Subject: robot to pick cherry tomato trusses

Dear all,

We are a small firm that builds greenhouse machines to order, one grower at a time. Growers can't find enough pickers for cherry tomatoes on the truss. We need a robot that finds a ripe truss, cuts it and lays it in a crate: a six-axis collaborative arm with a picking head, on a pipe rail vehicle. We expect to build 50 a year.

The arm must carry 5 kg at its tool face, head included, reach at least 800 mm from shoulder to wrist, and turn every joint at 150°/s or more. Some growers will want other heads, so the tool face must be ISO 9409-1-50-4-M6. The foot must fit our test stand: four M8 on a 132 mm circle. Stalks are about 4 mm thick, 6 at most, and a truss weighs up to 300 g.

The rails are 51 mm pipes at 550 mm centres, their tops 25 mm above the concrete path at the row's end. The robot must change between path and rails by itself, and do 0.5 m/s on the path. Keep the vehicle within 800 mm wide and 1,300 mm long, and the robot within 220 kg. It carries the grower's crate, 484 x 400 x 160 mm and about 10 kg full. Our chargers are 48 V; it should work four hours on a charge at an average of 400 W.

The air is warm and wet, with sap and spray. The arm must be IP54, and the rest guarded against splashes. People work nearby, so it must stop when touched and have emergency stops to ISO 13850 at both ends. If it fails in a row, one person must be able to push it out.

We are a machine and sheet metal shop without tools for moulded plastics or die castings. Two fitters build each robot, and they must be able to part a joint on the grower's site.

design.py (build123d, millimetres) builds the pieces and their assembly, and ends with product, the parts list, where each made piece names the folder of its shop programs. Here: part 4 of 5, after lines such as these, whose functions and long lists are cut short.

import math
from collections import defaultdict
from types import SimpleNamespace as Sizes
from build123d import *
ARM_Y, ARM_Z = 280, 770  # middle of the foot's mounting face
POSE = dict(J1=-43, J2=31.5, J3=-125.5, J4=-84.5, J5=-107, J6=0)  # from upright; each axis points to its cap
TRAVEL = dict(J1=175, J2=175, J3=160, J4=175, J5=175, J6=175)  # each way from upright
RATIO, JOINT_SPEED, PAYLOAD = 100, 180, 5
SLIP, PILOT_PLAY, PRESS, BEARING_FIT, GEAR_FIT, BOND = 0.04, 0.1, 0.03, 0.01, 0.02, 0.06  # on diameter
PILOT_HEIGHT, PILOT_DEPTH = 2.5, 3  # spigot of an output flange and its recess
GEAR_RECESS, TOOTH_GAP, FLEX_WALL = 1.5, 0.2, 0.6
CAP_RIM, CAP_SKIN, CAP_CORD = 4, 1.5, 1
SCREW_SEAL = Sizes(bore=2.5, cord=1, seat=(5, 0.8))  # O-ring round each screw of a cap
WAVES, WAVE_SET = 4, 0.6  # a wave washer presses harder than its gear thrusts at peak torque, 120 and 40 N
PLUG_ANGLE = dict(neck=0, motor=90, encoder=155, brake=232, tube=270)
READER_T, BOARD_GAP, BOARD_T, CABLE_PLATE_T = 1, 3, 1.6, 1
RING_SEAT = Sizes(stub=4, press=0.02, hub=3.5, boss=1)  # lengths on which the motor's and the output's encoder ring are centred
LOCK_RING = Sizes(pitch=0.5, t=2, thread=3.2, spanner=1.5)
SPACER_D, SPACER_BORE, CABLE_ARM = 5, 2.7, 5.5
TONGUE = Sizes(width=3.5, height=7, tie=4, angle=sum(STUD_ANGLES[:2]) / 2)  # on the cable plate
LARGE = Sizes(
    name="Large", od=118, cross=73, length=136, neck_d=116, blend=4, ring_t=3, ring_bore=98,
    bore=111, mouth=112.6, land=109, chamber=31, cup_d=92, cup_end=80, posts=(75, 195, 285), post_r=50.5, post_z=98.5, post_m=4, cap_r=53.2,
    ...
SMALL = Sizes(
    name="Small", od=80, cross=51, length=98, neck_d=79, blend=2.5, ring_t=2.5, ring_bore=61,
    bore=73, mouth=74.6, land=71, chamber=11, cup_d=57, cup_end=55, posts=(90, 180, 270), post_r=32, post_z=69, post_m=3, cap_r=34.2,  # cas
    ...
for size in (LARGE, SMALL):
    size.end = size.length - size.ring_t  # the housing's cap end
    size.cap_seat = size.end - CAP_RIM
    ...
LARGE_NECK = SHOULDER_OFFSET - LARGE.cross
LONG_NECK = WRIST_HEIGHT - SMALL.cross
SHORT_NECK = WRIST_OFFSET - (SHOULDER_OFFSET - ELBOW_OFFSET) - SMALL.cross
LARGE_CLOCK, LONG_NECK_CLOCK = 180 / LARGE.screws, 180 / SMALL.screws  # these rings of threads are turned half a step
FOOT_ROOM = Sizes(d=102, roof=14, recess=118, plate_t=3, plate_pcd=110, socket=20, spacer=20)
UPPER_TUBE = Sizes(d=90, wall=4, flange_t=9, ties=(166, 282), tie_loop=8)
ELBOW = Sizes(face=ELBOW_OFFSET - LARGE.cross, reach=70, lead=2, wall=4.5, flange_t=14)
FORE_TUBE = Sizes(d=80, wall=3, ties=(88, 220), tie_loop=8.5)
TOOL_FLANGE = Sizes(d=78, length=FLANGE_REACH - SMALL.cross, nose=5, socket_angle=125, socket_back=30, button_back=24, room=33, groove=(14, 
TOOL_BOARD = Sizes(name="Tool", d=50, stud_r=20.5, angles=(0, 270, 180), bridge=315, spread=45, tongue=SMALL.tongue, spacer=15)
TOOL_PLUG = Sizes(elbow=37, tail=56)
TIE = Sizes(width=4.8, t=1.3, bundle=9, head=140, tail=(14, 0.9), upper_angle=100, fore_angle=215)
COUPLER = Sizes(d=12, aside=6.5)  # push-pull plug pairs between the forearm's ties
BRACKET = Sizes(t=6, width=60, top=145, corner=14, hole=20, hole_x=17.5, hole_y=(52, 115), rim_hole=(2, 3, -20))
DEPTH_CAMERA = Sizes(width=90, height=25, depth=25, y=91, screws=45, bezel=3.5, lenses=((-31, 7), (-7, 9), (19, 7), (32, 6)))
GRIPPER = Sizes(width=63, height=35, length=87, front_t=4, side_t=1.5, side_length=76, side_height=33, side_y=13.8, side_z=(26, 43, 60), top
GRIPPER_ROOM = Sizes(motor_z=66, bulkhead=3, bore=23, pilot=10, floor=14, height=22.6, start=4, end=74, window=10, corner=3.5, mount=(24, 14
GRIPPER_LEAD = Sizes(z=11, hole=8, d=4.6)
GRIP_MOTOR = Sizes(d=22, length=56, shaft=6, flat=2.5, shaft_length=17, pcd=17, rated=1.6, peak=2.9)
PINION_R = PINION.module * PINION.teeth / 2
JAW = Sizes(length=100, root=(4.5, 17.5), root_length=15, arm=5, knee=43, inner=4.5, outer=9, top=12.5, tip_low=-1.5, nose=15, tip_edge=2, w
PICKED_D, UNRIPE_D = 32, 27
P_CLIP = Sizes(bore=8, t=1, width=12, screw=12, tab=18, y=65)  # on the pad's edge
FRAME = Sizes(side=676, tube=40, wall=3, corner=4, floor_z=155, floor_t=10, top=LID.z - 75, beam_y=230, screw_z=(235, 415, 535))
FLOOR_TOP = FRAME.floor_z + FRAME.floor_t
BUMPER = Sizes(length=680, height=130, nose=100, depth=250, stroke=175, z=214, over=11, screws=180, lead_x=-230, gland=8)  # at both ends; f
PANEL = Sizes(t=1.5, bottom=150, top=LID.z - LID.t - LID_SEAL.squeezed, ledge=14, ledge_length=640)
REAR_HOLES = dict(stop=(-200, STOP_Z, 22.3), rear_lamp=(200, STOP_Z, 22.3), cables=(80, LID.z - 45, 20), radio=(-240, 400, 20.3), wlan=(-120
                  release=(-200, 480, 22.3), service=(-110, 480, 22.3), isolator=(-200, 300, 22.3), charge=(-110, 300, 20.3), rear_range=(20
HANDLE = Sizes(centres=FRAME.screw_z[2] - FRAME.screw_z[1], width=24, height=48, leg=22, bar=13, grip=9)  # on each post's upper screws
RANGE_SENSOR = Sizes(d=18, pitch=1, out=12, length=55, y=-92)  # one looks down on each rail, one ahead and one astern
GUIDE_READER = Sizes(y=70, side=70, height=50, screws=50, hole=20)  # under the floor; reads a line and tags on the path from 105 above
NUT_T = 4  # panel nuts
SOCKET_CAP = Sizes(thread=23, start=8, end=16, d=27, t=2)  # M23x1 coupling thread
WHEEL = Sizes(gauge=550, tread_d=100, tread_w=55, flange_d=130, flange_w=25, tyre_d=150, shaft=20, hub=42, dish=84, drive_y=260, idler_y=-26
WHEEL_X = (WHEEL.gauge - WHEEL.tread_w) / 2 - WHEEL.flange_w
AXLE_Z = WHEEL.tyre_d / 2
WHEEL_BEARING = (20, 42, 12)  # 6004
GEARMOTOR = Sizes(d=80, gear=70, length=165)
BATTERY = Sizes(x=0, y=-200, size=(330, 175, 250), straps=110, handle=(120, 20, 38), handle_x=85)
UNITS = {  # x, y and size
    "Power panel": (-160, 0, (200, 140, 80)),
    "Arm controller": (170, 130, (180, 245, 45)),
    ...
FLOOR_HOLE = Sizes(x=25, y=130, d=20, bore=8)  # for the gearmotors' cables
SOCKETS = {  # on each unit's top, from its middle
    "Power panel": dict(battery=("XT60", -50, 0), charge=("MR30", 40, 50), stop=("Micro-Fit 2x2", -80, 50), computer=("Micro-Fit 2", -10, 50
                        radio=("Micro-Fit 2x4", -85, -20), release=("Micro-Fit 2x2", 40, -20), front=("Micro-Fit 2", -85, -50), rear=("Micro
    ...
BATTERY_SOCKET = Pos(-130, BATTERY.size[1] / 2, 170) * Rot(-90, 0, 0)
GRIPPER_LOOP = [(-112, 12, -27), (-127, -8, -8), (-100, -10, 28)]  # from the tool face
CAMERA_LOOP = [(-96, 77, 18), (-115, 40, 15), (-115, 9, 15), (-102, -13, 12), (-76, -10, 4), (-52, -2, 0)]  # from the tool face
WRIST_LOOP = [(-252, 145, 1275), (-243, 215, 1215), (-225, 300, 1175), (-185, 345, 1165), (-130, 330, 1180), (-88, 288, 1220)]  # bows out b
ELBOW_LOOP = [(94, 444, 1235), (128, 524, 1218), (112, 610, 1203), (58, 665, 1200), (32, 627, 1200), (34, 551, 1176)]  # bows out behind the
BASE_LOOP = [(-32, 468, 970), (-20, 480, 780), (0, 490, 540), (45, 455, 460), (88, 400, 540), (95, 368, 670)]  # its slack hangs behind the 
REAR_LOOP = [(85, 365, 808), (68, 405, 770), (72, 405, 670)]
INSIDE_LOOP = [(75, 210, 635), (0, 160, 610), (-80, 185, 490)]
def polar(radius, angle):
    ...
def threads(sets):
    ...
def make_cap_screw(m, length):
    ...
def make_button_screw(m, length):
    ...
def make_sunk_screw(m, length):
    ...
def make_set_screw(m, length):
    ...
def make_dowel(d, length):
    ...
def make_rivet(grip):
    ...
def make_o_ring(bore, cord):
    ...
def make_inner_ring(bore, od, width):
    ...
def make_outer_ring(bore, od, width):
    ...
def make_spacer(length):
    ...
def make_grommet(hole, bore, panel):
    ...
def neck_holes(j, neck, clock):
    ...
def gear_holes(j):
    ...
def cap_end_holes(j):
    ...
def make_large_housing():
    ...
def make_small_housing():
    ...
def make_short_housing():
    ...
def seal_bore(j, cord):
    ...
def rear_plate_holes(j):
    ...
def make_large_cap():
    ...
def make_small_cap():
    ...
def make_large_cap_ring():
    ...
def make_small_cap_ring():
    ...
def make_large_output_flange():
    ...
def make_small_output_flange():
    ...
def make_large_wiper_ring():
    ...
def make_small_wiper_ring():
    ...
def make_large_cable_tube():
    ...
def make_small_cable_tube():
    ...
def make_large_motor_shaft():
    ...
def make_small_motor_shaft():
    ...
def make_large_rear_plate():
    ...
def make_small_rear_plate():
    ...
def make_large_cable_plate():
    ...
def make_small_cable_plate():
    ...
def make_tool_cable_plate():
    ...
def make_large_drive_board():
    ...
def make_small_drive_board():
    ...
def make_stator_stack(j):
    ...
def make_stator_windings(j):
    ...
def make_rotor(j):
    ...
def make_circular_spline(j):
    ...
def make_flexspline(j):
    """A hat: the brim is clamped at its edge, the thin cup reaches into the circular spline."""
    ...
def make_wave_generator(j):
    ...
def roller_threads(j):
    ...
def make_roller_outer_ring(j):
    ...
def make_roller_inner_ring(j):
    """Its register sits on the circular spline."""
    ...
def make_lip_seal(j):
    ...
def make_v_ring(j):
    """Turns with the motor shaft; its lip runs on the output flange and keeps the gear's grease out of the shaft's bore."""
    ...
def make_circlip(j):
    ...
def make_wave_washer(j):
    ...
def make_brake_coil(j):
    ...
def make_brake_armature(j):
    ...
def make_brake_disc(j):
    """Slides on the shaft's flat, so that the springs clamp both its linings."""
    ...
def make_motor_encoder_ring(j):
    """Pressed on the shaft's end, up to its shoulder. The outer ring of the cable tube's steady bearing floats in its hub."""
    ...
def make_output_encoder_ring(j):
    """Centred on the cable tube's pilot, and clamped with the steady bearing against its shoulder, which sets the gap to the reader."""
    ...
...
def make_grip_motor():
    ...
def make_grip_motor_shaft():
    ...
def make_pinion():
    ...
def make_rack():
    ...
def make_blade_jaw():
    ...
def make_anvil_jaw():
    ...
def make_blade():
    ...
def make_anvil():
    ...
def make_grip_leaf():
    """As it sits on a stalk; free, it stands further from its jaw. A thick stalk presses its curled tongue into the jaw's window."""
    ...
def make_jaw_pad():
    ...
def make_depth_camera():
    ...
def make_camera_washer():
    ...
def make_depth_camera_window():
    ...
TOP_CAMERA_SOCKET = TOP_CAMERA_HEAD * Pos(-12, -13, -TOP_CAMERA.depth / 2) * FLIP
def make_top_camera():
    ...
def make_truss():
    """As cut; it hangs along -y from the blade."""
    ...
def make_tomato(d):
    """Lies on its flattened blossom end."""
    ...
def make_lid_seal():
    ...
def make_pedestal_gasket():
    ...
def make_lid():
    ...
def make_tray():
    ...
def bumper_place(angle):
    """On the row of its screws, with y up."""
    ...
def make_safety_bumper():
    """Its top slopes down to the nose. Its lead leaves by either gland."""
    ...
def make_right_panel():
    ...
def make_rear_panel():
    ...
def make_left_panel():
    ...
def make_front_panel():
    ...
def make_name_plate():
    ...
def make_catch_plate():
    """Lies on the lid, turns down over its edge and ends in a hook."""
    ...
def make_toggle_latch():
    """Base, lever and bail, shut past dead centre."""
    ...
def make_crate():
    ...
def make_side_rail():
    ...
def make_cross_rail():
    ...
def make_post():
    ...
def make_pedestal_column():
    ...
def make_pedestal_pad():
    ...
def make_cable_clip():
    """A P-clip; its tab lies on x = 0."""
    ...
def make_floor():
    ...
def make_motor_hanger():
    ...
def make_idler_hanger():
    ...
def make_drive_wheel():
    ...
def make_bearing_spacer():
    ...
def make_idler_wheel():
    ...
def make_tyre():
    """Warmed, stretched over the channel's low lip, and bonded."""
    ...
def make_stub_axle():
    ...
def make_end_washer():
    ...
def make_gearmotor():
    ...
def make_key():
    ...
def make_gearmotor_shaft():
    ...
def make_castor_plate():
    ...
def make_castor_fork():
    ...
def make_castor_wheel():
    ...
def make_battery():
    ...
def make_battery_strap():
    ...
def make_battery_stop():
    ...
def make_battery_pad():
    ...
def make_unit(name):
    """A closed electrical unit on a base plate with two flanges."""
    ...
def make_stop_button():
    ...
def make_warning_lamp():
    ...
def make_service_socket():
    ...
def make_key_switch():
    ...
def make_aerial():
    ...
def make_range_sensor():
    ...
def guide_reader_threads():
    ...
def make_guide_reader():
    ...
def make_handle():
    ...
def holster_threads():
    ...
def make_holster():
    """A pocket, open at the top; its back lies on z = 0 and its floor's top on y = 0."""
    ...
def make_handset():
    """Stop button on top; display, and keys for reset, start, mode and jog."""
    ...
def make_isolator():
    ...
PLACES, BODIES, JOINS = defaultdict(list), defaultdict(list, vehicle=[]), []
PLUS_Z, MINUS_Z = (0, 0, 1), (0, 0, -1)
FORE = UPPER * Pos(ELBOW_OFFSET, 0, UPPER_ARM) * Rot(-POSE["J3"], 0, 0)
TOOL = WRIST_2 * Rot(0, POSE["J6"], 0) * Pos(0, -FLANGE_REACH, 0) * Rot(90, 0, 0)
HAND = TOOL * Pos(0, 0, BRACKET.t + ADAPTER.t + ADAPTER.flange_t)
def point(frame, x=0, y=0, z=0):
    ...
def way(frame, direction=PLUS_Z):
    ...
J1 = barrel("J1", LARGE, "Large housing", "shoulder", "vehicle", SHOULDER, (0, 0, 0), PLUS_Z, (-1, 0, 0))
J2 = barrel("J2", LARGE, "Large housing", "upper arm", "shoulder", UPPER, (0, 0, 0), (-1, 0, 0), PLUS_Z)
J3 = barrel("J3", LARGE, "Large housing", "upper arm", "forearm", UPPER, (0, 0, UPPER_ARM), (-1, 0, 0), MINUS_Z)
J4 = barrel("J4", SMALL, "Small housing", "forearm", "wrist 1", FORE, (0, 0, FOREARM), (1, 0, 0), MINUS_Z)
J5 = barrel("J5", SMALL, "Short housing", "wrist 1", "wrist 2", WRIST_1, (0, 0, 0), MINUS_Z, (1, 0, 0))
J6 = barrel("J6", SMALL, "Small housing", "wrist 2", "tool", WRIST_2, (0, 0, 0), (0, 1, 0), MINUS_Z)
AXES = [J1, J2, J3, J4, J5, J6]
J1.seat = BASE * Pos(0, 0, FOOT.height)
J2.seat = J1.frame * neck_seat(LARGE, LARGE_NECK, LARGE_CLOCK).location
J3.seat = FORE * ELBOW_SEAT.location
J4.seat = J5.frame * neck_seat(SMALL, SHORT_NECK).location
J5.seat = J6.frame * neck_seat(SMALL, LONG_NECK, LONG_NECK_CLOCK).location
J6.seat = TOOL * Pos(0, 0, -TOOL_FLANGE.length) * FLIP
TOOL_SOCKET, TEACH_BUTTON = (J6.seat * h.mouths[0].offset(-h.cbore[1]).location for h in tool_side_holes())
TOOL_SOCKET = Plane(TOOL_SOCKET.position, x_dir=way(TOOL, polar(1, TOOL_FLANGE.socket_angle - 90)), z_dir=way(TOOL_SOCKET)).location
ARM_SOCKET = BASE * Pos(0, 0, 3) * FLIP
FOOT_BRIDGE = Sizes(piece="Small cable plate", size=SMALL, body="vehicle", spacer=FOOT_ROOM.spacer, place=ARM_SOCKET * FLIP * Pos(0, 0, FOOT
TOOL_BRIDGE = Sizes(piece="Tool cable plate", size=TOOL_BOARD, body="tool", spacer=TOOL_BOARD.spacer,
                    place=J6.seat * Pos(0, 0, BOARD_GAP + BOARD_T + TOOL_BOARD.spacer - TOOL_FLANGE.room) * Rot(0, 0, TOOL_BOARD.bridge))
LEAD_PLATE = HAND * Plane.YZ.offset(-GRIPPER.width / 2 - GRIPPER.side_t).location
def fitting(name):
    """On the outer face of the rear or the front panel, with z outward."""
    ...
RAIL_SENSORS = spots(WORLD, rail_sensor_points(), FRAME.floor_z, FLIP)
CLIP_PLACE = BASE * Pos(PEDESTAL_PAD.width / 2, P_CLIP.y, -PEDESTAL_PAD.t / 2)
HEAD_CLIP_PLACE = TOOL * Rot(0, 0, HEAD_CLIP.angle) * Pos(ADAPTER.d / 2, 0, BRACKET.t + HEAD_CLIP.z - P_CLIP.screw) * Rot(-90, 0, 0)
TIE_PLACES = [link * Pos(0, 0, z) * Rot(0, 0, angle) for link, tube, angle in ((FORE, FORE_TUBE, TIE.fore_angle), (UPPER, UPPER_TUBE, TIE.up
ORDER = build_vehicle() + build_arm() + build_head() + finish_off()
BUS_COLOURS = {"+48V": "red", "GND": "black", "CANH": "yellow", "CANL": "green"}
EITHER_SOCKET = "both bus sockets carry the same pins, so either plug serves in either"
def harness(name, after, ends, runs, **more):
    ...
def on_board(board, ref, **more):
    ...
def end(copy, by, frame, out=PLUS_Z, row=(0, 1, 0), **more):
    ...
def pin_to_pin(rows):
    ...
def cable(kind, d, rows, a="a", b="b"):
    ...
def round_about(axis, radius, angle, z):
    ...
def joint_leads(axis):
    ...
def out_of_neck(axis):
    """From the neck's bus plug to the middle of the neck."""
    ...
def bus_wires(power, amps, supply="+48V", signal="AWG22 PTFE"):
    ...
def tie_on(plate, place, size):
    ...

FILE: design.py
def bus_through(axis, after, start, way_in, wires, socket="J1", loop=None, bridge=None, threaded=None):
    """Runs up a joint's tube, where it twists, is tied to the cable plate, and loops over to the board.
    With a bridge, its first end is made and tied on the bench, and it is threaded at a later step."""
    j, later = axis.j, {"after": threaded} if threaded else {}
    holds = {"eye": {**tie_on(axis.plate, round_about(axis, 0, TONGUE.angle, j.cable_plate_z), j), **later}}
    if bridge:
        holds["bridge"] = tie_on(bridge.plate, bridge.place, bridge.size)
    run = ["a", *way_in, point(axis.frame), point(axis.frame, z=j.floor), "eye", loop or j.leads["eye"], point(round_about(axis, j.board_d / 10, PLUG_ANGLE["tube"], j.wire_top + 1)), "b"]
    return harness(f"{axis.name} bus", after, {"a": start, "b": on_board(axis.board, socket, fitted_in_place=True, keyed=EITHER_SOCKET, **later)}, [{"via": run, "cover": "twisted"}], holds=holds, wires=wires)

def arm_bus():
    def neck(axis):
        return on_board(axis.board, "J2", fitted_in_place=True, keyed=EITHER_SOCKET)

    forearm = [*out_of_neck(J4), point(FORE, z=ELBOW.reach), point(FORE, -15, 0, 20)]
    cups = end("Arm socket-1", "solder", ARM_SOCKET * Pos(0, 0, -12), MINUS_Z, pitch=3)
    thick, thin, fine = LARGE.power_wire, SMALL.power_wire, "AWG24 PTFE"
    return [
        bus_through(J1, FOOT_BRIDGE.plate[0], cups, [15, "bridge", 178], bus_wires(thick, 8), bridge=FOOT_BRIDGE, threaded="@J1"),
        bus_through(J2, "@J2", neck(J1), [224, *out_of_neck(J1)], bus_wires(thick, 6.5)),
        harness("Upper arm bus", "@J3", {"a": neck(J2), "b": neck(J3)}, [{"via": ["a", 495, *out_of_neck(J2), *out_of_neck(J3)[::-1], "b"], "cover": "twisted"}], wires=bus_wires(thick, 4.5)),
        bus_through(J3, "@J4", neck(J4), [594, *forearm], bus_wires(thin, 2.5, "+48V>+48V_WRIST"), socket="J6", loop=55),
        bus_through(J4, "@J5", neck(J5), [163, *out_of_neck(J5)], bus_wires(thin, 1.8)),
        bus_through(J5, "@J6", neck(J6), [166, *out_of_neck(J6)], bus_wires(thin, 1)),
        bus_through(J6, TOOL_BRIDGE.plate[0], on_board(["Tool board-1"], "J1"), [10, "bridge", 104], bus_wires(fine, 0.35, signal=fine), bridge=TOOL_BRIDGE, threaded="@tool flange"),
    ]


def head_wiring():
    tool = [("TOOL_24V", "brown", 0.55), ("GND", "blue", 0.55), ("RS485_A", "white", 0.02), ("RS485_B", "black", 0.02)]
    motor = [("MOTOR_A", "red", 0.5), ("MOTOR_B", "black", 0.5), ("+3V3", "brown", 0.01), ("GND", "green", 0.01), ("COUNT_A", "blue", 0.01), ("COUNT_B", "violet", 0.01)]
    grommet, wall = LEAD_PLATE * Pos(0, GRIPPER_LEAD.z, GRIPPER.side_t / 2), -GRIPPER.width / 2

    def thin(rows):
        return pin_to_pin([(net, f"AWG28 PTFE {colour}", amps) for net, colour, amps in rows])

    return [
        harness("Tool socket leads", "Teach button-1", {"a": end("Tool socket-1", "lead", TOOL_SOCKET * Pos(0, 0, -9), MINUS_Z, (1, 0, 0), pitch=1.2), "b": on_board(["Tool board-1"], "J2")},
                [["a", 22, point(J6.seat, *polar(18, -TOOL_FLANGE.socket_angle), -14), "b"]], wires=thin(tool)),
        harness("Teach button leads", "Teach button-1", {"a": end("Teach button-1", "lead", TEACH_BUTTON * Pos(0, 0, -9), MINUS_Z, pitch=1), "b": on_board(["Tool board-1"], "J3")},
                [["a", 36, point(J6.seat, 24, 5, -22), point(J6.seat, 16, 9, -14), "b"]], wires=thin([("TEACH", "white", 0.01), ("GND", "black", 0.01)])),
        harness("Gripper motor", "Gripper board-1", {"a": end("Gripper gearmotor-1", "lead", HAND * Pos(-4, 2, GRIPPER_ROOM.motor_z - GRIP_MOTOR.length), MINUS_Z, pitch=1), "b": on_board(["Gripper board-1"], "J2")},
                [["a", 34, point(HAND, -9, 2, 4), point(HAND, -18, 2, 10), "b"]], wires=thin(motor)),
        harness("Gripper lead", "@lead plate",
                {"plug": end("Tool socket-1", "M12 8", TOOL_SOCKET * Pos(-TOOL_PLUG.tail, 0, TOOL_PLUG.elbow), (-1, 0, 0), drawn="Tool plug-1", after="Tool plug-1"),
                 "a": {"by": "strip", "at": point(grommet, z=7), "along": way(grommet), "body": "tool"}, "b": on_board(["Gripper board-1"], "J1", fitted_in_place=True)},
                [["plug", 195, *[point(TOOL, *p) for p in GRIPPER_LOOP], "grommet", 7, "a"], ["a", 36, point(HAND, wall + 10, -2, 17), point(HAND, wall + 2, -2, 29), "b"]],
                holds={"grommet": {"by": "Grommet 8-1", "at": point(grommet), "along": way(grommet)}}, wires=thin(tool), cables=[cable("4x0.14 cable", GRIPPER_LEAD.d, tool, "plug", "a")]),
    ]


def unit_socket(unit, name, **more):
    (x, y, size), (kind, dx, dy) = UNITS[unit], SOCKETS[unit][name]
    return end(f"{unit}-1", kind, Pos(x + dx, y + dy, FLOOR_TOP + size[2]), row=(1, 0, 0), keyed="labelled, and cut to length", **more)


def above(socket, height=70):
    return [*socket["at"][:2], socket["at"][2] + height]


def camera_cables():
    """Two USB cables in spiral wrap, clipped to the head and tied along the outside of the arm. The controller must keep head, arm and vehicle apart.
    In picking, the loops flex as on a radius of 110 or more. At the far ends of its travel the wrist's flexes as on 16, where 40 is usual:
    it is a lead of its own, plugged at both ends, and is changed without opening the vehicle."""
    face, ports = TOOL * Pos(0, 0, BRACKET.t), [unit_socket("Vision computer", name) for name in ("depth", "colour")]
    ties = [(f"{piece} cable tie-{k}", tube) for piece, tube in (("Forearm", FORE_TUBE), ("Upper", UPPER_TUBE)) for k in (1, 2)]
    holds = {f"tie {k}": {"by": copy, "at": point(place, (tube.d + TIE.bundle) / 2), "along": way(place, MINUS_Z)} for k, ((copy, tube), place) in enumerate(zip(ties, TIE_PLACES), 1)}
    grommet = fitting("cables") * Pos(0, 0, -PANEL.t / 2)
    wrist_holds = {"head": {"at": point(TOOL, *CAMERA_LOOP[0]), "along": way(TOOL, (-1, -1, 0))}, "tie 1": holds.pop("tie 1"),
                   "head clip": {"by": "Cable clip-2", "at": point(HEAD_CLIP_PLACE, P_CLIP.bore / 2 + P_CLIP.t), "along": way(HEAD_CLIP_PLACE)}}
    holds |= {"grommet": {"by": "Panel grommet-1", "at": point(grommet), "along": way(grommet, MINUS_Z)},
              "clip": {"by": "Cable clip-1", "at": point(CLIP_PLACE, P_CLIP.bore / 2 + P_CLIP.t), "along": PLUS_Z}, "ports": {"at": above(ports[0], 100), "along": MINUS_Z}}
    wrist_ends = {"depth": end("Depth camera-1", "USB-C", face * Pos(-DEPTH_CAMERA.width / 2, DEPTH_CAMERA.y, DEPTH_CAMERA.depth / 2), (-1, 0, 0), PLUS_Z),
                  "colour": end("Colour camera-1", "JST GH 4", face * TOP_CAMERA_SOCKET, row=(1, 0, 0))}
    ends = dict(zip(wrist_ends, ports))
    for name, pins, side in (("depth", 9, 1), ("colour", 4, -1)):
        place = FORE * Rot(0, 0, TIE.fore_angle) * Pos((FORE_TUBE.d + COUPLER.d) / 2, side * COUPLER.aside, sum(FORE_TUBE.ties) / 2)
        half = {"by": f"push-pull {pins}", "at": point(place), "row": way(place, (0, 1, 0)), "body": "forearm"}
        wrist_ends[f"{name} pair"] = {**half, "out": way(place), "mates": f"Cameras.{name} pair"}
        ends[f"{name} pair"] = {**half, "out": way(place, MINUS_Z), "mates": f"Wrist lead.{name} pair"}
    loop = ["head", 155, *[point(TOOL, *p) for p in CAMERA_LOOP[1:]], "head clip", 587, *map(list, WRIST_LOOP), "tie 1"]
    run = ["tie 2", 505, *map(list, ELBOW_LOOP), "tie 3", 117, "tie 4", 980, *map(list, BASE_LOOP), "clip", 305, *map(list, REAR_LOOP), "grommet", 560, *map(list, INSIDE_LOOP), "ports"]
    cables = [{"kind": "USB robot cable, black", "d": d, "from": name, "to": f"{name} pair", "amps": amps} for name, d, amps in (("depth", 4, 0.7), ("colour", 3, 0.2))]

    def to_pairs(tie):
        return [[tie, 33, f"{name} pair"] for name in ("depth", "colour")]

    return [harness("Wrist lead", "Tool plug-1", wrist_ends, [["depth", 35, "head"], ["colour", 140, point(TOOL, -18, 117, -8), point(TOOL, -45, 106, -10), "head"],
                                                             {"via": loop, "cover": "white spiral"}, *to_pairs("tie 1")], holds=wrist_holds, cables=cables),
            harness("Cameras", "Tool plug-1", ends, [*to_pairs("tie 2"), {"via": run, "cover": "white spiral"}, ["ports", 80, "depth"], ["ports", 85, "colour"]], holds=holds, cables=cables)]


def vehicle_wiring():
    panel, computer, receiver, release, after = "Power panel", "Vision computer", "Radio receiver", "Brake release supply", "Charging socket-1"

    def supply(net, size, amps):
        return pin_to_pin([(net, f"{size} red", amps), ("GND", f"{size} black", amps)])

    def link(name, a, b, length, **load):
        return harness(name, after, {"a": a, "b": b}, [["a", length, [(p + q) / 2 for p, q in zip(above(a, 90), above(b, 90))], "b"]], **load)

    def behind(piece, hole, by, depth, k=1, **more):
        return end(f"{piece}-{k}", by, fitting(hole) * Pos(0, 0, -depth), MINUS_Z, (1, 0, 0), **more)

    def wheel(name, side, k, length):
        motor, plug = Pos(side * (WHEEL_X - GEARMOTOR.length), WHEEL.drive_y - GEARMOTOR.d / 2, AXLE_Z), unit_socket("Wheel driver", name, fitted_in_place=True)
        hole = [[side * FLOOR_HOLE.x, FLOOR_HOLE.y, FRAME.floor_z + z] for z in (-15, 25)]
        cores = [(phase, f"{colour} 0.75 mm2", 5) for phase, colour in zip("UVW", ("brown", "black", "grey"))]
        cores += [(net, colour, 0.3) for net, colour in (("BRAKE+", "red"), ("BRAKE-", "blue"), ("+5V", "pink"), ("0V", "white"), ("DATA+", "yellow"), ("DATA-", "green"))]
        return harness(f"{name} wheel".capitalize(), after, {"a": end(f"Wheel gearmotor-{k}", "lead", motor, (0, -1, 0), (1, 0, 0)), "b": plug},
                       [["a", length, *hole, [(p + q) / 2 for p, q in zip(hole[1], above(plug, 230))], "b"]], cables=[cable("9x0.25 screened cable", 7, cores)])

    def bumper(name, k, angle, length):
        gland = end(f"Safety bumper-{k}", "lead", Pos(BUMPER.lead_x, 0, 0) * bumper_place(angle) * Pos(0, 0, -BUMPER.gland), MINUS_Z)
        return link(f"{name} bumper".capitalize(), gland, unit_socket(panel, name), length, cables=[cable("2x0.25 cable", 4, [("EDGE 1", "brown", 0.01), ("EDGE 2", "white", 0.01)])])

    def stop_button(name, k, hole, length):
        plug = unit_socket(panel, hole)
        return harness(name, after, {"a": behind("Emergency stop button", hole, "ferrule", 47, k, pitch=4.5), "b": plug},
                       [{"via": ["a", length, point(fitting(hole), 0, 10, -140), above(plug), "b"], "cover": "sleeve"}],
                       wires=pin_to_pin([(f"STOP {k}.{contact}", "AWG22 yellow", 0.1) for contact in (11, 12, 21, 22)]))

    def stop_lines(name, socket, unit, length):
        """Standing supply for a unit's logic, and two safety contacts for its stop input."""
        return link(name, unit_socket(panel, socket), unit_socket(unit, "stop"), length, cables=[cable("6x0.34 cable", 6, [("+24V", "brown", 0.5), ("GND", "blue", 0.5), *contacts(name, (13, 14, 23, 24))])])

    def sensor(name, socket, root, length, signals=("RANGE", "TEACH IN")):
        cores = [("+24V", "brown", 0.2), ("GND", "blue", 0.2), *[(f"{name} {signal}".upper(), colour, 0.02) for signal, colour in zip(signals, ("black", "white"))]]
        return link(name, root, unit_socket(computer, socket, fitted_in_place=True), length, cables=[cable("4x0.25 screened cable", 4.5, cores)])

    def ranging(name, k, place, length):
        root = end(f"Range sensor-{k}", "lead", place * Pos(0, 0, RANGE_SENSOR.out - RANGE_SENSOR.length), MINUS_Z)
        return sensor(f"{name} sensor", name.lower().replace(" ", "_"), root, length)

    def lamp(name, k, hole, length):
        return link(name, behind("Warning lamp", hole, "ferrule", 40, k, pitch=9), unit_socket(computer, hole), length, wires=supply(name.upper(), "AWG22", 0.05))

    def aerial(name, k, hole, unit, length):
        return link(name, behind("Aerial", hole, "lead", 14, k), unit_socket(unit, hole), length, cables=[{"kind": "coax", "d": 2.8, "from": "a", "to": "b"}])

    def can_bus(name, a, b, length):
        return link(name, a, b, length, cables=[cable("2x0.25 twisted screened cable", 4.5, [("CANH", "yellow", 0.05), ("CANL", "green", 0.05)])])

    def contacts(name, numbers, colours=("yellow", "green", "grey", "pink", "white", "violet")):
        return [(f"{name} {number}".upper(), colour, 0.02) for number, colour in zip(numbers, colours)]

    inlet, arm = unit_socket(panel, "battery"), unit_socket("Arm controller", "arm", after="@foot")
    battery = end("Battery-1", "XT60", Pos(BATTERY.x, BATTERY.y, FLOOR_TOP) * BATTERY_SOCKET, row=(1, 0, 0))
    return [
        harness("Battery", after, {"battery": battery, "switch": behind("Battery isolator switch", "isolator", "ferrule", 40, pitch=10), "panel": inlet},
                [["battery", 145, "fork"], ["switch", 310, "fork"], ["fork", 38, "panel"]], holds={"fork": {"at": above(inlet, 50), "along": MINUS_Z}},
                wires=[["BATTERY+", "battery.1", "switch.1", "AWG12 silicone red", 20], ["+48V", "switch.2", "panel.1", "AWG12 silicone red", 20], ["GND", "battery.2", "panel.2", "AWG12 silicone black", 20]]),
        link("Charging", behind("Charging socket", "charge", "solder", 12, pitch=5), unit_socket(panel, "charge"), 360,
             wires=pin_to_pin([("CHARGE+", "AWG16 silicone red", 10), ("GND", "AWG16 silicone black", 10), ("PILOT", "AWG20 silicone white", 0.05)])),
        stop_button("Emergency stop", 1, "stop", 520), stop_button("Front emergency stop", 2, "front_stop", 670),
        stop_lines("Arm stop", "arm_stop", "Arm controller", 290), stop_lines("Wheel stop", "wheel_stop", "Wheel driver", 320),
        link("Brake resistor", unit_socket("Arm controller", "resistor"), unit_socket("Brake resistor", "dump"), 290,
             wires=pin_to_pin([("DUMP+", "AWG18 silicone red", 4), ("DUMP-", "AWG18 silicone blue", 4)])),
        link("Radio stop", unit_socket(panel, "radio"), unit_socket(receiver, "stop"), 240,
             cables=[cable("8x0.25 cable", 6, [("+24V", "brown", 0.2), ("GND", "blue", 0.2), *contacts("Radio", (11, 12, 21, 22, "reset 13", "reset 14"))])]),
        can_bus("Radio bus", unit_socket(computer, "radio"), unit_socket(receiver, "bus"), 415),
        aerial("Radio aerial", 1, "radio", receiver, 640), aerial("WLAN aerial", 2, "wlan", computer, 435),
        link("Service", behind("Service socket", "service", "lead", 40), unit_socket(computer, "service"), 280, cables=[{"kind": "Cat6", "d": 5.5, "from": "a", "to": "b"}]),
        lamp("Rear lamp", 1, "rear_lamp", 635), lamp("Front lamp", 2, "front_lamp", 750),
        sensor("Guide reader", "guide", end("Guide reader-1", "lead", Pos(0, GUIDE_READER.y, FRAME.floor_z)), 280, ("RS485_A", "RS485_B")),
        ranging("Left rail", 1, RAIL_SENSORS[0], 365), ranging("Right rail", 2, RAIL_SENSORS[1], 595), ranging("Rear range", 3, fitting("rear_range"), 450), ranging("Front range", 4, fitting("front_range"), 520),
        link("Release charging", unit_socket(panel, "release"), unit_socket(release, "supply"), 230, cables=[cable("4x0.34 cable", 5, [("+24V", "brown", 0.5), ("GND", "blue", 0.5), *contacts("Lock-out", (11, 12))])]),
        link("Release key", behind("Brake release switch", "release", "ferrule", 47, pitch=4.5), unit_socket(release, "key"), 480, cables=[cable("4x0.34 cable", 5, contacts("Release", (13, 14, 23, 24)))]),
        link("Wheel release", unit_socket(release, "wheels"), unit_socket("Wheel driver", "release"), 245, wires=supply("+48V WHEEL RELEASE", "AWG20 silicone", 0.6)),
        link("Arm release", unit_socket(release, "arm"), unit_socket("Arm controller", "release"), 240, wires=supply("+48V ARM RELEASE", "AWG20 silicone", 1.5)),
        bumper("rear", 1, 90, 400), bumper("front", 2, 270, 365),
        link("Controller supply", unit_socket(panel, "arm"), unit_socket("Arm controller", "supply"), 300, wires=supply("+48V ARM", "AWG16 silicone", 8)),
        link("Wheel supply", unit_socket(panel, "wheels"), unit_socket("Wheel driver", "supply"), 280, wires=supply("+48V WHEELS", "AWG16 silicone", 10)),
        link("Computer supply", unit_socket(panel, "computer"), unit_socket(computer, "supply"), 215, wires=supply("+24V", "AWG20 silicone", 3)),
        link("Ethernet", unit_socket(computer, "network"), unit_socket("Arm controller", "network"), 290, cables=[{"kind": "Cat6", "d": 5.5, "from": "a", "to": "b"}]),
        can_bus("Wheel bus", unit_socket(computer, "bus"), unit_socket("Wheel driver", "bus"), 365),
        # Screwed to the foot on the bench and lowered through the pedestal with it; the arm is unplugged at the controller.
        harness("Arm cable", "@arm socket", {"a": arm, "b": end("Arm socket-1", "M23 6", ARM_SOCKET * Pos(0, 0, 16))}, [["a", 600, [0, ARM_Y, FRAME.top - FRAME.tube], "b"]],
                cables=[cable("4x1.5 cable, two twisted pairs", 8, [(net, colour, 0.05 if "CAN" in net else 8) for net, colour in BUS_COLOURS.items()])]),
        wheel("left", -1, 1, 530), wheel("right", 1, 2, 530),
    ]


HARNESSES = [leads for axis in AXES for leads in joint_leads(axis)] + arm_bus() + head_wiring() + camera_cables() + vehicle_wiring()


# ================================================================ parts list
ALUMINIUM, CASTING, STEEL = "aluminium 6061-T6", "aluminium A356", "mild steel S235"
WHITE, RED, GREY, BLACK = "#eceeee paint", "#ee3524 paint", "#77858d paint", "#1a1c1e anodised aluminium"


def made(name, material, finish, sets=(), **more):
    piece = {"folder": name.lower().replace(" ", "_"), "material": material, "finish": finish, **more}
    return {name: {**piece, "threads": threads(sets)} if sets else piece}


def bought(what, material, finish, grams, sets=(), **more):
    return {"bought": what, "material": material, "finish": finish, "grams": grams, **({"threads": threads(sets)} if sets else {}), **more}


def fine_thread(male, d, z0, z1, pitch=1.5):
    return {"male": male, "d": d, "pitch": pitch, "from": [0, 0, z0], "to": [0, 0, z1]}


def ring_thread(male, d, top, length):
    return [fine_thread(male, d, top, top - length, LOCK_RING.pitch)]


def joint_pieces(j):
    g, n, t = j.grams, j.name, LOCK_RING
    wave = "wave spring washer {} x {} x {}, {} waves, free height {:g}, {} N at {}".format(*j.wave[:3], WAVES, j.wave[3] + WAVE_SET, j.preload, j.wave[3])
    motor = f"frameless torque motor {j.stator} x {j.stack}, bore {j.rotor_bore}, {j.motor_nm} N m, 48 V"
    gear = f"strain wave reducer, hat component set {j.size}, {RATIO} to 1, {j.rated} N m"
    roller = f"bolted crossed roller bearing {j.roller_bore} x {j.roller_od} x {j.roller_w}, sealed, with register {j.ring_gear_d}"
    ball = f"sealed ball bearing {j.journal} x {j.bearing_od} x {j.bearing_w}"
    steady = "shielded ball bearing {} x {} x {}".format(*j.steady)
    brake = f"spring-applied brake {j.brake_nm} N m, 48 V, bore {j.shaft_d}, {j.brake_d} x {j.brake_h}"
    encoder = f"dual absolute magnetic encoder {j.board_d}, motor 17 bit and output 19 bit, 3.3 V"
    return {
        **made(f"{n} cap", ALUMINIUM, WHITE), **made(f"{n} cap ring", ALUMINIUM, "#f0402f anodised aluminium"),
        **made(f"{n} output flange", "aluminium 7075-T6", "aluminium"), **made(f"{n} cable tube", ALUMINIUM, "aluminium", threads=ring_thread(True, j.steady[0], j.tube_end, t.thread)),
        **made(f"{n} motor shaft", "alloy steel 42CrMo4", "bright steel"), **made(f"{n} wiper ring", "rubber NBR", "black rubber"),
        **made(f"{n} rear plate", ALUMINIUM, "aluminium", rear_plate_holes(j)),
        **made(f"{n} cable plate", "stainless steel 304", "stainless steel"), **made(f"{n} drive board", "FR4", "green"),
        f"{n} motor stator": bought(motor, "laminated silicon steel", "steel", g["stack"]),
        f"{n} motor windings": bought(motor, "copper, potted", "copper", g["windings"]),
        f"{n} motor rotor": bought(motor, "steel ring with neodymium magnets", "nickel", g["rotor"]),
        f"{n} circular spline": bought(gear, "alloy steel", "grey steel", g["ring_gear"]),
        f"{n} flexspline": bought(gear, "alloy steel", "bright steel", g["flexspline"]),
        f"{n} wave generator": bought(gear, "alloy steel", "bright steel", g["cam"]),
        f"{n} crossed roller bearing outer ring": bought(roller, "bearing steel", "bright steel", g["outer"], roller_threads(j)),
        f"{n} crossed roller bearing inner ring": bought(roller, "bearing steel", "bright steel", g["inner"]),
        f"{n} shaft bearing inner ring": bought(ball, "bearing steel", "bright steel", g["ball_ring"]),
        f"{n} shaft bearing outer ring": bought(ball, "bearing steel", "bright steel", 2 * g["ball_ring"]),
        **{f"{n} steady bearing {race} ring": bought(steady, "bearing steel", "bright steel", g["steady"] / 2) for race in ("inner", "outer")},
        f"{n} brake coil": bought(brake, STEEL, "zinc steel", g["coil"]),
        f"{n} brake armature": bought(brake, STEEL, "grey steel", g["armature"]),
        f"{n} brake disc": bought(brake, "steel hub with friction linings", "black linings", g["disc"]),
        f"{n} motor encoder ring": bought(encoder, "stainless steel 430", "black magnetic track on steel", 2 * g["track"]),
        f"{n} output encoder ring": bought(encoder, "stainless steel 430", "black magnetic track on steel", g["track"]),
        f"{n} encoder lock ring": bought(encoder, "stainless steel 430", "stainless steel", g["track"] / 7, threads=ring_thread(False, j.steady[0], j.lock_z + t.t, t.t)),
        f"{n} encoder reader": bought(encoder, "glass-epoxy board", "green", g["reader"]),
        f"{n} lip seal": bought(f"rotary shaft seal {j.journal} x {j.seal_od} x {j.seal_w}, type G, nbr", "rubber NBR", "black rubber", g["seal"]),
        f"{n} V-ring": bought(f"V-ring seal VA-{j.nose}, nbr", "rubber NBR", "black rubber", g["seal"] / 2),
        f"{n} circlip": bought(f"shaft circlip DIN 471 {j.shaft_d} x {j.clip[1]}", "spring steel", "blackened spring steel", g["seal"]),
        f"{n} wave washer": bought(wave, "spring steel", "bright steel", g["seal"] / 2, flexible=True),
        f"{n} cap O-ring": {"bought": f"ORING {seal_bore(j, CAP_CORD)}x{CAP_CORD}"},
    }


def standard_parts():
    """Every screw is set with thread locker; those on the head and outside are stainless."""
    standards = {"Screw": "ISO4762", "Button screw": "ISO7380", "Thread lock screw": "ISO7380", "Sunk screw": "ISO10642", "Set screw": "ISO4026", "Dowel": "ISO2338", "Rivet": "RIVET"}
    return {name: {"bought": f"{standards[kind]} {size}"} for name in PLACES for kind, _, size in [name.rpartition(" ")] if kind in standards}


def fits(d, size, *heights):
    return {"features": [{"at": [0, 0, z], "d": d, "size": size} for z in heights]}


def true_to_axis(d, z, size, position, **more):
    return {"at": [0, 0, z], "d": d, "size": size, "position": position, **more}


def housing_fits(name, j):
    """The gear's seat and the rear plate's register run true to the motor bearing's seat."""
    bearing = j.front_z + j.bearing_w / 2
    return {name: {"datums": [[j.pitch_d / 2, 0, j.web], [j.bearing_od / 2, 0, bearing]],
                   "features": [*fits(j.bearing_od, "H6", bearing)["features"], true_to_axis(j.ring_gear_d, j.web - GEAR_RECESS / 3, "H7", 0.02),
                                true_to_axis(j.plate_seat, j.plate_z + 1.5, "JS6", 0.015)]}}


def joint_fits(j):
    front, rear, land, middle = j.front_z + j.bearing_w / 2, j.rear_z + j.bearing_w / 2, j.tube_od + 1, j.flange_t / 2
    return {f"{j.name} motor shaft": {"features": fits(j.journal + BEARING_FIT, "js5", front, rear)["features"] + fits(j.nose + RING_SEAT.press, "js5", j.stub_z + 2)["features"]},
            f"{j.name} rear plate": {"datums": [[*polar(j.bore / 2 - 1.5, j.posts[0]), j.post_z], [j.bearing_od / 2, 0, rear]],
                                     "features": [*fits(j.bearing_od, "H6", rear)["features"], true_to_axis(j.plate_seat - BEARING_FIT, j.plate_z + 1.5, "js6", 0.01)]},
            f"{j.name} output flange": {"datums": [[j.pitch_d / 2, 0, j.flange_t], [j.roller_od / 2, 0, j.roller_z]],
                                        "features": [*fits(j.roller_od, "H6", j.roller_z)["features"], true_to_axis(land, middle, "JS6", 0.01), true_to_axis(j.land, middle, "h8", 0.05, ra=0.4)]},
            f"{j.name} cable tube": {"datums": [[land / 2 + 0.7, 0, 1 - PILOT_HEIGHT], [(land + PRESS) / 2, 0, middle]],
                                     "features": [*fits(land + PRESS, "js6", middle)["features"], true_to_axis(j.steady[0] - BEARING_FIT, j.steady_z + 2, "js6", 0.01),
                                                  {"at": [(j.tube_od + j.steady[0]) / 4, 0, j.steady_z], "place": 0.03}]}}


def placed(name, piece):
    return [place * piece for place in PLACES[name]]


def hinge(name, on, moves, frame, **more):
    return {"name": name, "type": "hinge", "on": on, "moves": moves, "at": point(frame), "axis": way(frame), **more}


def arm_hinge(axis):
    on, moves = (axis.output, axis.body) if axis in (J1, J2) else (axis.body, axis.output)
    first = {"after": {"J5": -POSE["J5"]}} if axis is J4 else {}  # J4 turns all its way only once J5 has swung the head clear of the forearm
    return hinge(axis.name, on, moves, axis.frame, range=[side * TRAVEL[axis.name] - POSE[axis.name] for side in (-1, 1)], **first)


def pose(*angles, **more):
    return {**{name: angle - POSE[name] for name, angle in zip(POSE, angles)}, **more}


JAWS_OPEN = math.degrees(JAW.travel / PINION_R)
GRIP_DRIVE = f"high-torque planetary gear motor {GRIP_MOTOR.d} mm with encoder, 24 V, 35 rpm, {GRIP_MOTOR.rated} N m"

if __name__ == "__main__":
    assembly = Compound(children=[
        *placed("Floor", make_floor()),  # Floor
        *placed("Side rail", make_side_rail()),  # Side rail
        *placed("Cross rail", make_cross_rail()),  # Cross rail
        *placed("Post", make_post()),  # Post
        *placed("Pedestal column", make_pedestal_column()),  # Pedestal column
        *placed("Pedestal pad", make_pedestal_pad()),  # Pedestal pad
        *placed("Motor hanger", make_motor_hanger()),  # Motor hanger
        *placed("Idler hanger", make_idler_hanger()),  # Idler hanger
        *placed("Battery stop", make_battery_stop()),  # Battery stop
        *placed("Drive wheel", make_drive_wheel()),  # Drive wheel
        *placed("Wheel bearing inner ring", make_inner_ring(*WHEEL_BEARING)),  # Wheel bearing inner ring
        *placed("Wheel bearing outer ring", make_outer_ring(*WHEEL_BEARING)),  # Wheel bearing outer ring
        *placed("Wheel gearmotor", make_gearmotor()),  # Wheel gearmotor
        *placed("Wheel gearmotor shaft", make_gearmotor_shaft()),  # Wheel gearmotor shaft
        *placed("Key", make_key()),  # Key
        *placed("Tyre", make_tyre()),  # Tyre
        *placed("End washer", make_end_washer()),  # End washer
        *placed("Stub axle", make_stub_axle()),  # Stub axle
        *placed("Idler wheel", make_idler_wheel()),  # Idler wheel
        *placed("Bearing spacer", make_bearing_spacer()),  # Bearing spacer
        *placed("Castor plate", make_castor_plate()),  # Castor plate
        *placed("Castor fork", make_castor_fork()),  # Castor fork
        *placed("Castor wheel", make_castor_wheel()),  # Castor wheel
        *placed("Floor grommet", make_grommet(FLOOR_HOLE.d, FLOOR_HOLE.bore, FRAME.floor_t)),  # Floor grommet
        *placed("Battery", make_battery()),  # Battery
        *placed("Battery strap", make_battery_strap()),  # Battery strap
        *placed("Battery pad", make_battery_pad()),  # Battery pad
        *placed("Power panel", make_unit("Power panel")),  # Power panel
        *placed("Arm controller", make_unit("Arm controller")),  # Arm controller
        *placed("Vision computer", make_unit("Vision computer")),  # Vision computer
        *placed("Wheel driver", make_unit("Wheel driver")),  # Wheel driver
        *placed("Brake resistor", make_unit("Brake resistor")),  # Brake resistor
        *placed("Radio receiver", make_unit("Radio receiver")),  # Radio receiver
        *placed("Brake release supply", make_unit("Brake release supply")),  # Brake release supply
        *placed("Pedestal gasket", make_pedestal_gasket()),  # Pedestal gasket
        *placed("Right panel", make_right_panel()),  # Right panel
        *placed("Left panel", make_left_panel()),  # Left panel
        *placed("Rear panel", make_rear_panel()),  # Rear panel
        *placed("Safety bumper", make_safety_bumper()),  # Safety bumper
        *placed("Front panel", make_front_panel()),  # Front panel
        *placed("Emergency stop button", make_stop_button()),  # Emergency stop button
        *placed("Warning lamp", make_warning_lamp()),  # Warning lamp
        *placed("Aerial", make_aerial()),  # Aerial
        *placed("Brake release switch", make_key_switch()),  # Brake release switch
        *placed("Service socket", make_service_socket()),  # Service socket
        *placed("Range sensor", make_range_sensor()),  # Range sensor
        *placed("Guide reader", make_guide_reader()),  # Guide reader
        *placed("Handle", make_handle()),  # Handle
        *placed("Holster", make_holster()),  # Holster
        *placed("Radio handset", make_handset()),  # Radio handset
        *placed("Battery isolator switch", make_isolator()),  # Battery isolator switch
        *placed("Charging socket", make_panel_socket()),  # Charging socket
        *placed("Charging socket cap", make_socket_cap()),  # Charging socket cap
        *placed("Lid", make_lid()),  # Lid
        *placed("Lid seal", make_lid_seal()),  # Lid seal
        *placed("Tray", make_tray()),  # Tray
        *placed("Catch plate", make_catch_plate()),  # Catch plate
        *placed("Panel grommet", make_grommet(REAR_HOLES["cables"][2], P_CLIP.bore, PANEL.t)),  # Panel grommet
        *placed("Name plate", make_name_plate()),  # Name plate
        *placed("Toggle latch", make_toggle_latch()),  # Toggle latch
        *placed("Upper tube", make_upper_tube()),  # Upper tube
        *placed("Forearm tube", make_forearm_tube()),  # Forearm tube
        *placed("Elbow", make_elbow()),  # Elbow
        *placed("Large housing", make_large_housing()),  # Large housing
        *placed("Large motor shaft", make_large_motor_shaft()),  # Large motor shaft
        *placed("Large output flange", make_large_output_flange()),  # Large output flange
        *placed("Large motor stator", make_stator_stack(LARGE)),  # Large motor stator
        *placed("Large motor windings", make_stator_windings(LARGE)),  # Large motor windings
        *placed("Large motor rotor", make_rotor(LARGE)),  # Large motor rotor
        *placed("Large wave generator", make_wave_generator(LARGE)),  # Large wave generator
        *placed("Large flexspline", make_flexspline(LARGE)),  # Large flexspline
        *placed("Large brake coil", make_brake_coil(LARGE)),  # Large brake coil
        *placed("Large encoder reader", make_encoder_reader(LARGE)),  # Large encoder reader
        *placed("Large drive board", make_large_drive_board()),  # Large drive board
        *placed("Large cable plate", make_large_cable_plate()),  # Large cable plate
        *placed("Large lip seal", make_lip_seal(LARGE)),  # Large lip seal
        *placed("Large shaft bearing inner ring", make_inner_ring(LARGE.journal, LARGE.bearing_od, LARGE.bearing_w)),  # Large shaft bearing inner ring
        *placed("Large shaft bearing outer ring", make_outer_ring(LARGE.journal, LARGE.bearing_od, LARGE.bearing_w)),  # Large shaft bearing outer ring
        *placed("Large wave washer", make_wave_washer(LARGE)),  # Large wave washer
        *placed("Large rear plate", make_large_rear_plate()),  # Large rear plate
        *placed("Large circlip", make_circlip(LARGE)),  # Large circlip
        *placed("Large V-ring", make_v_ring(LARGE)),  # Large V-ring
        *placed("Large circular spline", make_circular_spline(LARGE)),  # Large circular spline
        *placed("Large crossed roller bearing inner ring", make_roller_inner_ring(LARGE)),  # Large crossed roller bearing inner ring
        *placed("Large crossed roller bearing outer ring", make_roller_outer_ring(LARGE)),  # Large crossed roller bearing outer ring
        *placed("Large cable tube", make_large_cable_tube()),  # Large cable tube
        *placed("Large wiper ring", make_large_wiper_ring()),  # Large wiper ring
        *placed("Large brake armature", make_brake_armature(LARGE)),  # Large brake armature
        *placed("Large brake disc", make_brake_disc(LARGE)),  # Large brake disc
        *placed("Large motor encoder ring", make_motor_encoder_ring(LARGE)),  # Large motor encoder ring
        *placed("Large steady bearing inner ring", make_inner_ring(*LARGE.steady)),  # Large steady bearing inner ring
        *placed("Large steady bearing outer ring", make_outer_ring(*LARGE.steady)),  # Large steady bearing outer ring
        *placed("Large output encoder ring", make_output_encoder_ring(LARGE)),  # Large output encoder ring
        *placed("Large encoder lock ring", make_encoder_lock_ring(LARGE)),  # Large encoder lock ring
        *placed("Small housing", make_small_housing()),  # Small housing
        *placed("Small motor shaft", make_small_motor_shaft()),  # Small motor shaft
        *placed("Small output flange", make_small_output_flange()),  # Small output flange
        *placed("Small motor stator", make_stator_stack(SMALL)),  # Small motor stator
        *placed("Small motor windings", make_stator_windings(SMALL)),  # Small motor windings
        *placed("Small motor rotor", make_rotor(SMALL)),  # Small motor rotor
        *placed("Small wave generator", make_wave_generator(SMALL)),  # Small wave generator
        *placed("Small flexspline", make_flexspline(SMALL)),  # Small flexspline
        *placed("Small brake coil", make_brake_coil(SMALL)),  # Small brake coil
        *placed("Small encoder reader", make_encoder_reader(SMALL)),  # Small encoder reader
        *placed("Small drive board", make_small_drive_board()),  # Small drive board
        *placed("Small cable plate", make_small_cable_plate()),  # Small cable plate
        *placed("Small lip seal", make_lip_seal(SMALL)),  # Small lip seal
        *placed("Small shaft bearing inner ring", make_inner_ring(SMALL.journal, SMALL.bearing_od, SMALL.bearing_w)),  # Small shaft bearing inner ring
        *placed("Small shaft bearing outer ring", make_outer_ring(SMALL.journal, SMALL.bearing_od, SMALL.bearing_w)),  # Small shaft bearing outer ring
        *placed("Small wave washer", make_wave_washer(SMALL)),  # Small wave washer
        *placed("Small rear plate", make_small_rear_plate()),  # Small rear plate
        *placed("Small circlip", make_circlip(SMALL)),  # Small circlip
        *placed("Small V-ring", make_v_ring(SMALL)),  # Small V-ring

        *placed("Small circular spline", make_circular_spline(SMALL)),  # Small circular spline
        *placed("Small crossed roller bearing inner ring", make_roller_inner_ring(SMALL)),  # Small crossed roller bearing inner ring
        *placed("Small crossed roller bearing outer ring", make_roller_outer_ring(SMALL)),  # Small crossed roller bearing outer ring
        *placed("Small cable tube", make_small_cable_tube()),  # Small cable tube
        *placed("Small wiper ring", make_small_wiper_ring()),  # Small wiper ring
        *placed("Small brake armature", make_brake_armature(SMALL)),  # Small brake armature
        *placed("Small brake disc", make_brake_disc(SMALL)),  # Small brake disc
        *placed("Small motor encoder ring", make_motor_encoder_ring(SMALL)),  # Small motor encoder ring
        *placed("Small steady bearing inner ring", make_inner_ring(*SMALL.steady)),  # Small steady bearing inner ring
        *placed("Small steady bearing outer ring", make_outer_ring(*SMALL.steady)),  # Small steady bearing outer ring
        *placed("Small output encoder ring", make_output_encoder_ring(SMALL)),  # Small output encoder ring
        *placed("Small encoder lock ring", make_encoder_lock_ring(SMALL)),  # Small encoder lock ring
        *placed("Short housing", make_short_housing()),  # Short housing
        *placed("Foot", make_foot()),  # Foot
        *placed("Socket plate", make_socket_plate()),  # Socket plate
        *placed("Arm socket", make_panel_socket()),  # Arm socket
        *placed("Tool flange", make_tool_flange()),  # Tool flange
        *placed("Tool board", make_tool_board()),  # Tool board
        *placed("Tool cable plate", make_tool_cable_plate()),  # Tool cable plate
        *placed("Tool socket", make_tool_socket()),  # Tool socket
        *placed("Teach button", make_teach_button()),  # Teach button
        *placed("Tube flange", make_tube_flange()),  # Tube flange
        *placed("Band", make_band()),  # Band
        *placed("Forearm spigot", make_forearm_spigot()),  # Forearm spigot
        *placed("Spigot O-ring", make_o_ring(seal_bore(SMALL, CAP_CORD), CAP_CORD)),  # Spigot O-ring
        *placed("Large cap", make_large_cap()),  # Large cap
        *placed("Large cap O-ring", make_o_ring(seal_bore(LARGE, CAP_CORD), CAP_CORD)),  # Large cap O-ring
        *placed("Screw O-ring", make_o_ring(SCREW_SEAL.bore, SCREW_SEAL.cord)),  # Screw O-ring
        *placed("Large cap ring", make_large_cap_ring()),  # Large cap ring
        *placed("Small cap", make_small_cap()),  # Small cap
        *placed("Small cap O-ring", make_o_ring(seal_bore(SMALL, CAP_CORD), CAP_CORD)),  # Small cap O-ring
        *placed("Small cap ring", make_small_cap_ring()),  # Small cap ring
        *placed("Gripper body", make_gripper_body()),  # Gripper body
        *placed("Gripper gearmotor", make_grip_motor()),  # Gripper gearmotor
        *placed("Gripper gearmotor shaft", make_grip_motor_shaft()),  # Gripper gearmotor shaft
        *placed("Pinion", make_pinion()),  # Pinion
        *placed("Rack", make_rack()),  # Rack
        *placed("Front plate", make_front_plate()),  # Front plate
        *placed("Groove plug", make_groove_plug()),  # Groove plug
        *placed("Shutter", make_shutter()),  # Shutter
        *placed("Gripper board", make_gripper_board()),  # Gripper board
        *placed("Lead plate", make_lead_plate()),  # Lead plate
        *placed("Side plate", make_side_plate()),  # Side plate
        *placed("Gripper flange", make_gripper_flange()),  # Gripper flange
        *placed("Anvil jaw", make_anvil_jaw()),  # Anvil jaw
        *placed("Jaw pad", make_jaw_pad()),  # Jaw pad
        *placed("Anvil", make_anvil()),  # Anvil
        *placed("Blade jaw", make_blade_jaw()),  # Blade jaw
        *placed("Grip leaf", make_grip_leaf()),  # Grip leaf
        *placed("Blade", make_blade()),  # Blade
        *placed("Camera bracket", make_camera_bracket()),  # Camera bracket
        *placed("Depth camera", make_depth_camera()),  # Depth camera
        *placed("Depth camera window", make_depth_camera_window()),  # Depth camera window
        *placed("Colour camera", make_top_camera()),  # Colour camera
        *placed("Camera washer", make_camera_washer()),  # Camera washer
        *placed("Adapter", make_adapter()),  # Adapter
        *placed("Tool plug", make_tool_plug()),  # Tool plug
        *placed("Forearm cable tie", make_cable_tie(FORE_TUBE)),  # Forearm cable tie
        *placed("Upper cable tie", make_cable_tie(UPPER_TUBE)),  # Upper cable tie
        *placed("Tomato", make_tomato(PICKED_D)),  # Tomato
        *placed("Unripe tomato", make_tomato(UNRIPE_D)),  # Unripe tomato
        *placed("Cable clip", make_cable_clip()),  # Cable clip
        *placed("Crate", make_crate()),  # Crate
        *placed("Truss", make_truss()),  # Truss
        *placed("Button screw M2.5x6", make_button_screw(2.5, 6)),  # Button screw M2.5x6
        *placed("Button screw M3x8", make_button_screw(3, 8)),  # Button screw M3x8
        *placed("Button screw M4x10", make_button_screw(4, 10)),  # Button screw M4x10
        *placed("Button screw M4x6", make_button_screw(4, 6)),  # Button screw M4x6
        *placed("Dowel 3x8", make_dowel(3, 8)),  # Dowel 3x8
        *placed("Dowel 6x16", make_dowel(6, 16)),  # Dowel 6x16
        *placed("Grommet 8", make_grommet(GRIPPER_LEAD.hole, GRIPPER_LEAD.d, GRIPPER.side_t)),  # Grommet 8
        *placed("Panel nut M18", make_panel_nut(18)),  # Panel nut M18
        *placed("Panel nut M20", make_panel_nut(20)),  # Panel nut M20
        *placed("Panel nut M22", make_panel_nut(22)),  # Panel nut M22
        *placed("Rivet 3x3", make_rivet(3)),  # Rivet 3x3
        *placed("Rivet 3x3.5", make_rivet(3.5)),  # Rivet 3x3.5
        *placed("Screw M2.5x10", make_cap_screw(2.5, 10)),  # Screw M2.5x10
        *placed("Screw M2.5x16", make_cap_screw(2.5, 16)),  # Screw M2.5x16
        *placed("Screw M2.5x20", make_cap_screw(2.5, 20)),  # Screw M2.5x20
        *placed("Screw M2.5x25", make_cap_screw(2.5, 25)),  # Screw M2.5x25
        *placed("Screw M2.5x8", make_cap_screw(2.5, 8)),  # Screw M2.5x8
        *placed("Screw M2x12", make_cap_screw(2, 12)),  # Screw M2x12
        *placed("Screw M2x6", make_cap_screw(2, 6)),  # Screw M2x6
        *placed("Screw M3x10", make_cap_screw(3, 10)),  # Screw M3x10
        *placed("Screw M3x16", make_cap_screw(3, 16)),  # Screw M3x16
        *placed("Screw M3x20", make_cap_screw(3, 20)),  # Screw M3x20
        *placed("Screw M3x25", make_cap_screw(3, 25)),  # Screw M3x25
        *placed("Screw M4x14", make_cap_screw(4, 14)),  # Screw M4x14
        *placed("Screw M4x16", make_cap_screw(4, 16)),  # Screw M4x16
        *placed("Screw M4x30", make_cap_screw(4, 30)),  # Screw M4x30
        *placed("Screw M4x35", make_cap_screw(4, 35)),  # Screw M4x35
        *placed("Screw M5x16", make_cap_screw(5, 16)),  # Screw M5x16
        *placed("Screw M6x20", make_cap_screw(6, 20)),  # Screw M6x20
        *placed("Screw M8x12", make_cap_screw(8, 12)),  # Screw M8x12
        *placed("Screw M8x16", make_cap_screw(8, 16)),  # Screw M8x16
        *placed("Screw M8x25", make_cap_screw(8, 25)),  # Screw M8x25
        *placed("Set screw M3x4", make_set_screw(3, 4)),  # Set screw M3x4
        *placed("Spacer 10", make_spacer(10)),  # Spacer 10
        *placed("Spacer 15", make_spacer(15)),  # Spacer 15
        *placed("Spacer 20", make_spacer(20)),  # Spacer 20
        *placed("Spacer 3", make_spacer(3)),  # Spacer 3
        *placed("Spacer 6", make_spacer(6)),  # Spacer 6
        *placed("Sunk screw M2.5x12", make_sunk_screw(2.5, 12)),  # Sunk screw M2.5x12
        *placed("Sunk screw M3x12", make_sunk_screw(3, 12)),  # Sunk screw M3x12
        *placed("Sunk screw M3x16", make_sunk_screw(3, 16)),  # Sunk screw M3x16
        *placed("Sunk screw M4x10", make_sunk_screw(4, 10)),  # Sunk screw M4x10
        *placed("Sunk screw M4x8", make_sunk_screw(4, 8)),  # Sunk screw M4x8
        *placed("Sunk screw M6x25", make_sunk_screw(6, 25)),  # Sunk screw M6x25
        *placed("Thread lock screw M5x8", make_button_screw(5, 8)),  # Thread lock screw M5x8
    ])

    product = {
        "name": "Tomato harvesting robot with a six-axis collaborative arm",
        "yearly": 50,
        "pieces": {
            **made("Large housing", CASTING, WHITE, neck_holes(LARGE, LARGE_NECK, LARGE_CLOCK) + gear_holes(LARGE) + cap_end_holes(LARGE)),
            **made("Small housing", CASTING, WHITE, neck_holes(SMALL, LONG_NECK, LONG_NECK_CLOCK) + gear_holes(SMALL) + cap_end_holes(SMALL)),
            **made("Short housing", CASTING, WHITE, neck_holes(SMALL, SHORT_NECK, 0) + gear_holes(SMALL) + cap_end_holes(SMALL)),
            **joint_pieces(LARGE), **joint_pieces(SMALL), **standard_parts(),
            **made("Foot", ALUMINIUM, WHITE), **made("Socket plate", "aluminium 5052-H32", "aluminium"), **made("Elbow", CASTING, WHITE),
            **made("Upper tube", ALUMINIUM, WHITE), **made("Tube flange", ALUMINIUM, WHITE), **made("Band", "rubber EPDM", "#9aa6b0 rubber"),
            **made("Forearm tube", ALUMINIUM, WHITE), **made("Forearm spigot", ALUMINIUM, "aluminium"),
            **made("Tool flange", ALUMINIUM, WHITE), **made("Tool board", "FR4", "green"), **made("Tool cable plate", "stainless steel 304", "stainless steel"),
            **made("Camera bracket", ALUMINIUM, BLACK), **made("Adapter", ALUMINIUM, "aluminium"), **made("Gripper flange", ALUMINIUM, "aluminium"),
            **made("Gripper body", ALUMINIUM, BLACK), **made("Front plate", ALUMINIUM, BLACK), **made("Gripper board", "FR4", "green"),
            **made("Side plate", "aluminium 5052-H32", "aluminium"), **made("Lead plate", "aluminium 5052-H32", "aluminium"),
            **made("Pinion", "alloy steel 42CrMo4", "nickel"), **made("Rack", "alloy steel 42CrMo4", "nickel"),
            **made("Groove plug", "rubber NBR", "black rubber"), **made("Shutter", "acetal (POM)", "black plastic"),
            **made("Blade jaw", "stainless steel 304", "stainless steel"), **made("Anvil jaw", "stainless steel 304", "stainless steel"),
            **made("Blade", "stainless steel 420", "stainless steel"), **made("Anvil", "acetal (POM)", "white plastic"), **made("Jaw pad", "rubber EPDM", "light grey rubber"),
            **made("Grip leaf", "stainless spring steel 301", "stainless steel", flexible=True),
            **made("Lid", "steel DC01", RED), **made("Tray", "steel DC01", RED), **made("Name plate", "aluminium 5052-H32", "aluminium"),
            **made("Front panel", "steel DC01", GREY), **made("Rear panel", "steel DC01", GREY), **made("Left panel", "steel DC01", GREY), **made("Right panel", "steel DC01", GREY),
            **made("Floor", STEEL, RED), **made("Side rail", STEEL, RED), **made("Cross rail", STEEL, RED), **made("Post", STEEL, RED),
            **made("Pedestal column", STEEL, RED), **made("Pedestal pad", STEEL, RED), **made("Motor hanger", STEEL, RED), **made("Idler hanger", STEEL, RED),
            **made("Drive wheel", "steel C45", "zinc steel"), **made("Idler wheel", "steel C45", "zinc steel"), **made("Stub axle", "steel C45", "zinc steel"),
            **made("Bearing spacer", "steel C45", "bright steel"),
            **made("Battery stop", STEEL, RED), **made("Battery strap", "steel DC01", "zinc steel"), **made("Battery pad", "foam", "black rubber"),
            **made("Lid seal", "foam", "black rubber"), **made("Pedestal gasket", "foam", "black rubber"),
            **{f"Spacer {length}": bought(f"aluminium spacer {SPACER_D} x {SPACER_BORE} x {length}", "aluminium", "aluminium", length / 25) for length in (BOARD_GAP, SMALL.spacer, LARGE.spacer, TOOL_BOARD.spacer, FOOT_ROOM.spacer)},
            **{f"Panel nut M{d}": bought(f"panel nut M{d}x{pitch}", "brass", "nickel", 7, threads=[fine_thread(False, d, 0, NUT_T, pitch)]) for d, pitch in ((RANGE_SENSOR.d, RANGE_SENSOR.pitch), (20, 1.5), (22, 1.5))},
            "Screw O-ring": {"bought": f"ORING {SCREW_SEAL.bore}x{SCREW_SEAL.cord}"}, "Spigot O-ring": {"bought": f"ORING {seal_bore(SMALL, CAP_CORD)}x{CAP_CORD}"},
            "Arm socket": bought("circular connector M23, 6 pins, panel, 20 A", "brass", "nickel", 50, threads=[fine_thread(True, 20, 0, -12)]),
            "Charging socket": bought("circular connector M23, 3 pins, panel, 20 A", "brass", "nickel", 50,
                                      threads=[fine_thread(True, 20, 0, -12), fine_thread(True, SOCKET_CAP.thread, SOCKET_CAP.end, SOCKET_CAP.start - 2, 1)]),
            "Charging socket cap": bought("sealed screw cap for M23 connectors, IP67", "brass", "nickel", 20, threads=[fine_thread(False, SOCKET_CAP.thread, SOCKET_CAP.start, SOCKET_CAP.end, 1)]),
            "Emergency stop button": bought("emergency stop button 22 mm, 40 head, twist release, 2 NC, 24 V 3 A", "pa66", "#d21f1b plastic", 56, threads=[fine_thread(True, 22, 0, -13)]),
            "Warning lamp": bought("flashing amber lamp with sounder 22 mm, 24 V 1 W, 85 dB, IP65", "pa66", "#f2a21b plastic", 25, threads=[fine_thread(True, 22, 0, -13)]),
            "Brake release switch": bought("key switch 22 mm, three positions, 2 NO, 60 V 1 A, IP65", "pa66", "black plastic", 75, threads=[fine_thread(True, 22, 0, -13)]),
            "Service socket": bought("RJ45 panel socket 22 mm with cap and patch lead, IP65", "pa66", "black plastic", 30, threads=[fine_thread(True, 22, 0, -13)]),
            "Aerial": bought("puck aerial 50, 868 MHz to 5.8 GHz, M20 stud, with lead and SMA plug", "ABS", "black plastic", 60, threads=[fine_thread(True, 20, 0, -14)]),
            "Range sensor": bought("ultrasonic range sensor M18x1, 50 to 1000 mm, 24 V 1 W, with lead, IP67", "brass", "nickel", 45,
                                   threads=[fine_thread(True, RANGE_SENSOR.d, RANGE_SENSOR.out, RANGE_SENSOR.out - RANGE_SENSOR.length, RANGE_SENSOR.pitch)]),
            "Guide reader": bought("optical lane and tag sensor 70 x 70 x 50, 100 reading distance, RS-485, 24 V 4 W, with lead, IP67", "ABS", "black plastic", 160, guide_reader_threads()),
            "Radio handset": bought("safety radio remote control with emergency stop, display and eight keys, own rechargeable cell, IP65", "ABS", "#f2c21b plastic", 350),
            "Holster": bought("wall holster for a 70 x 36 handset", "pa66", "black plastic", 90, holster_threads()),
            "Handle": bought(f"bridge handle, {HANDLE.centres} centres, 1500 N", "pa66", "black plastic", 75),
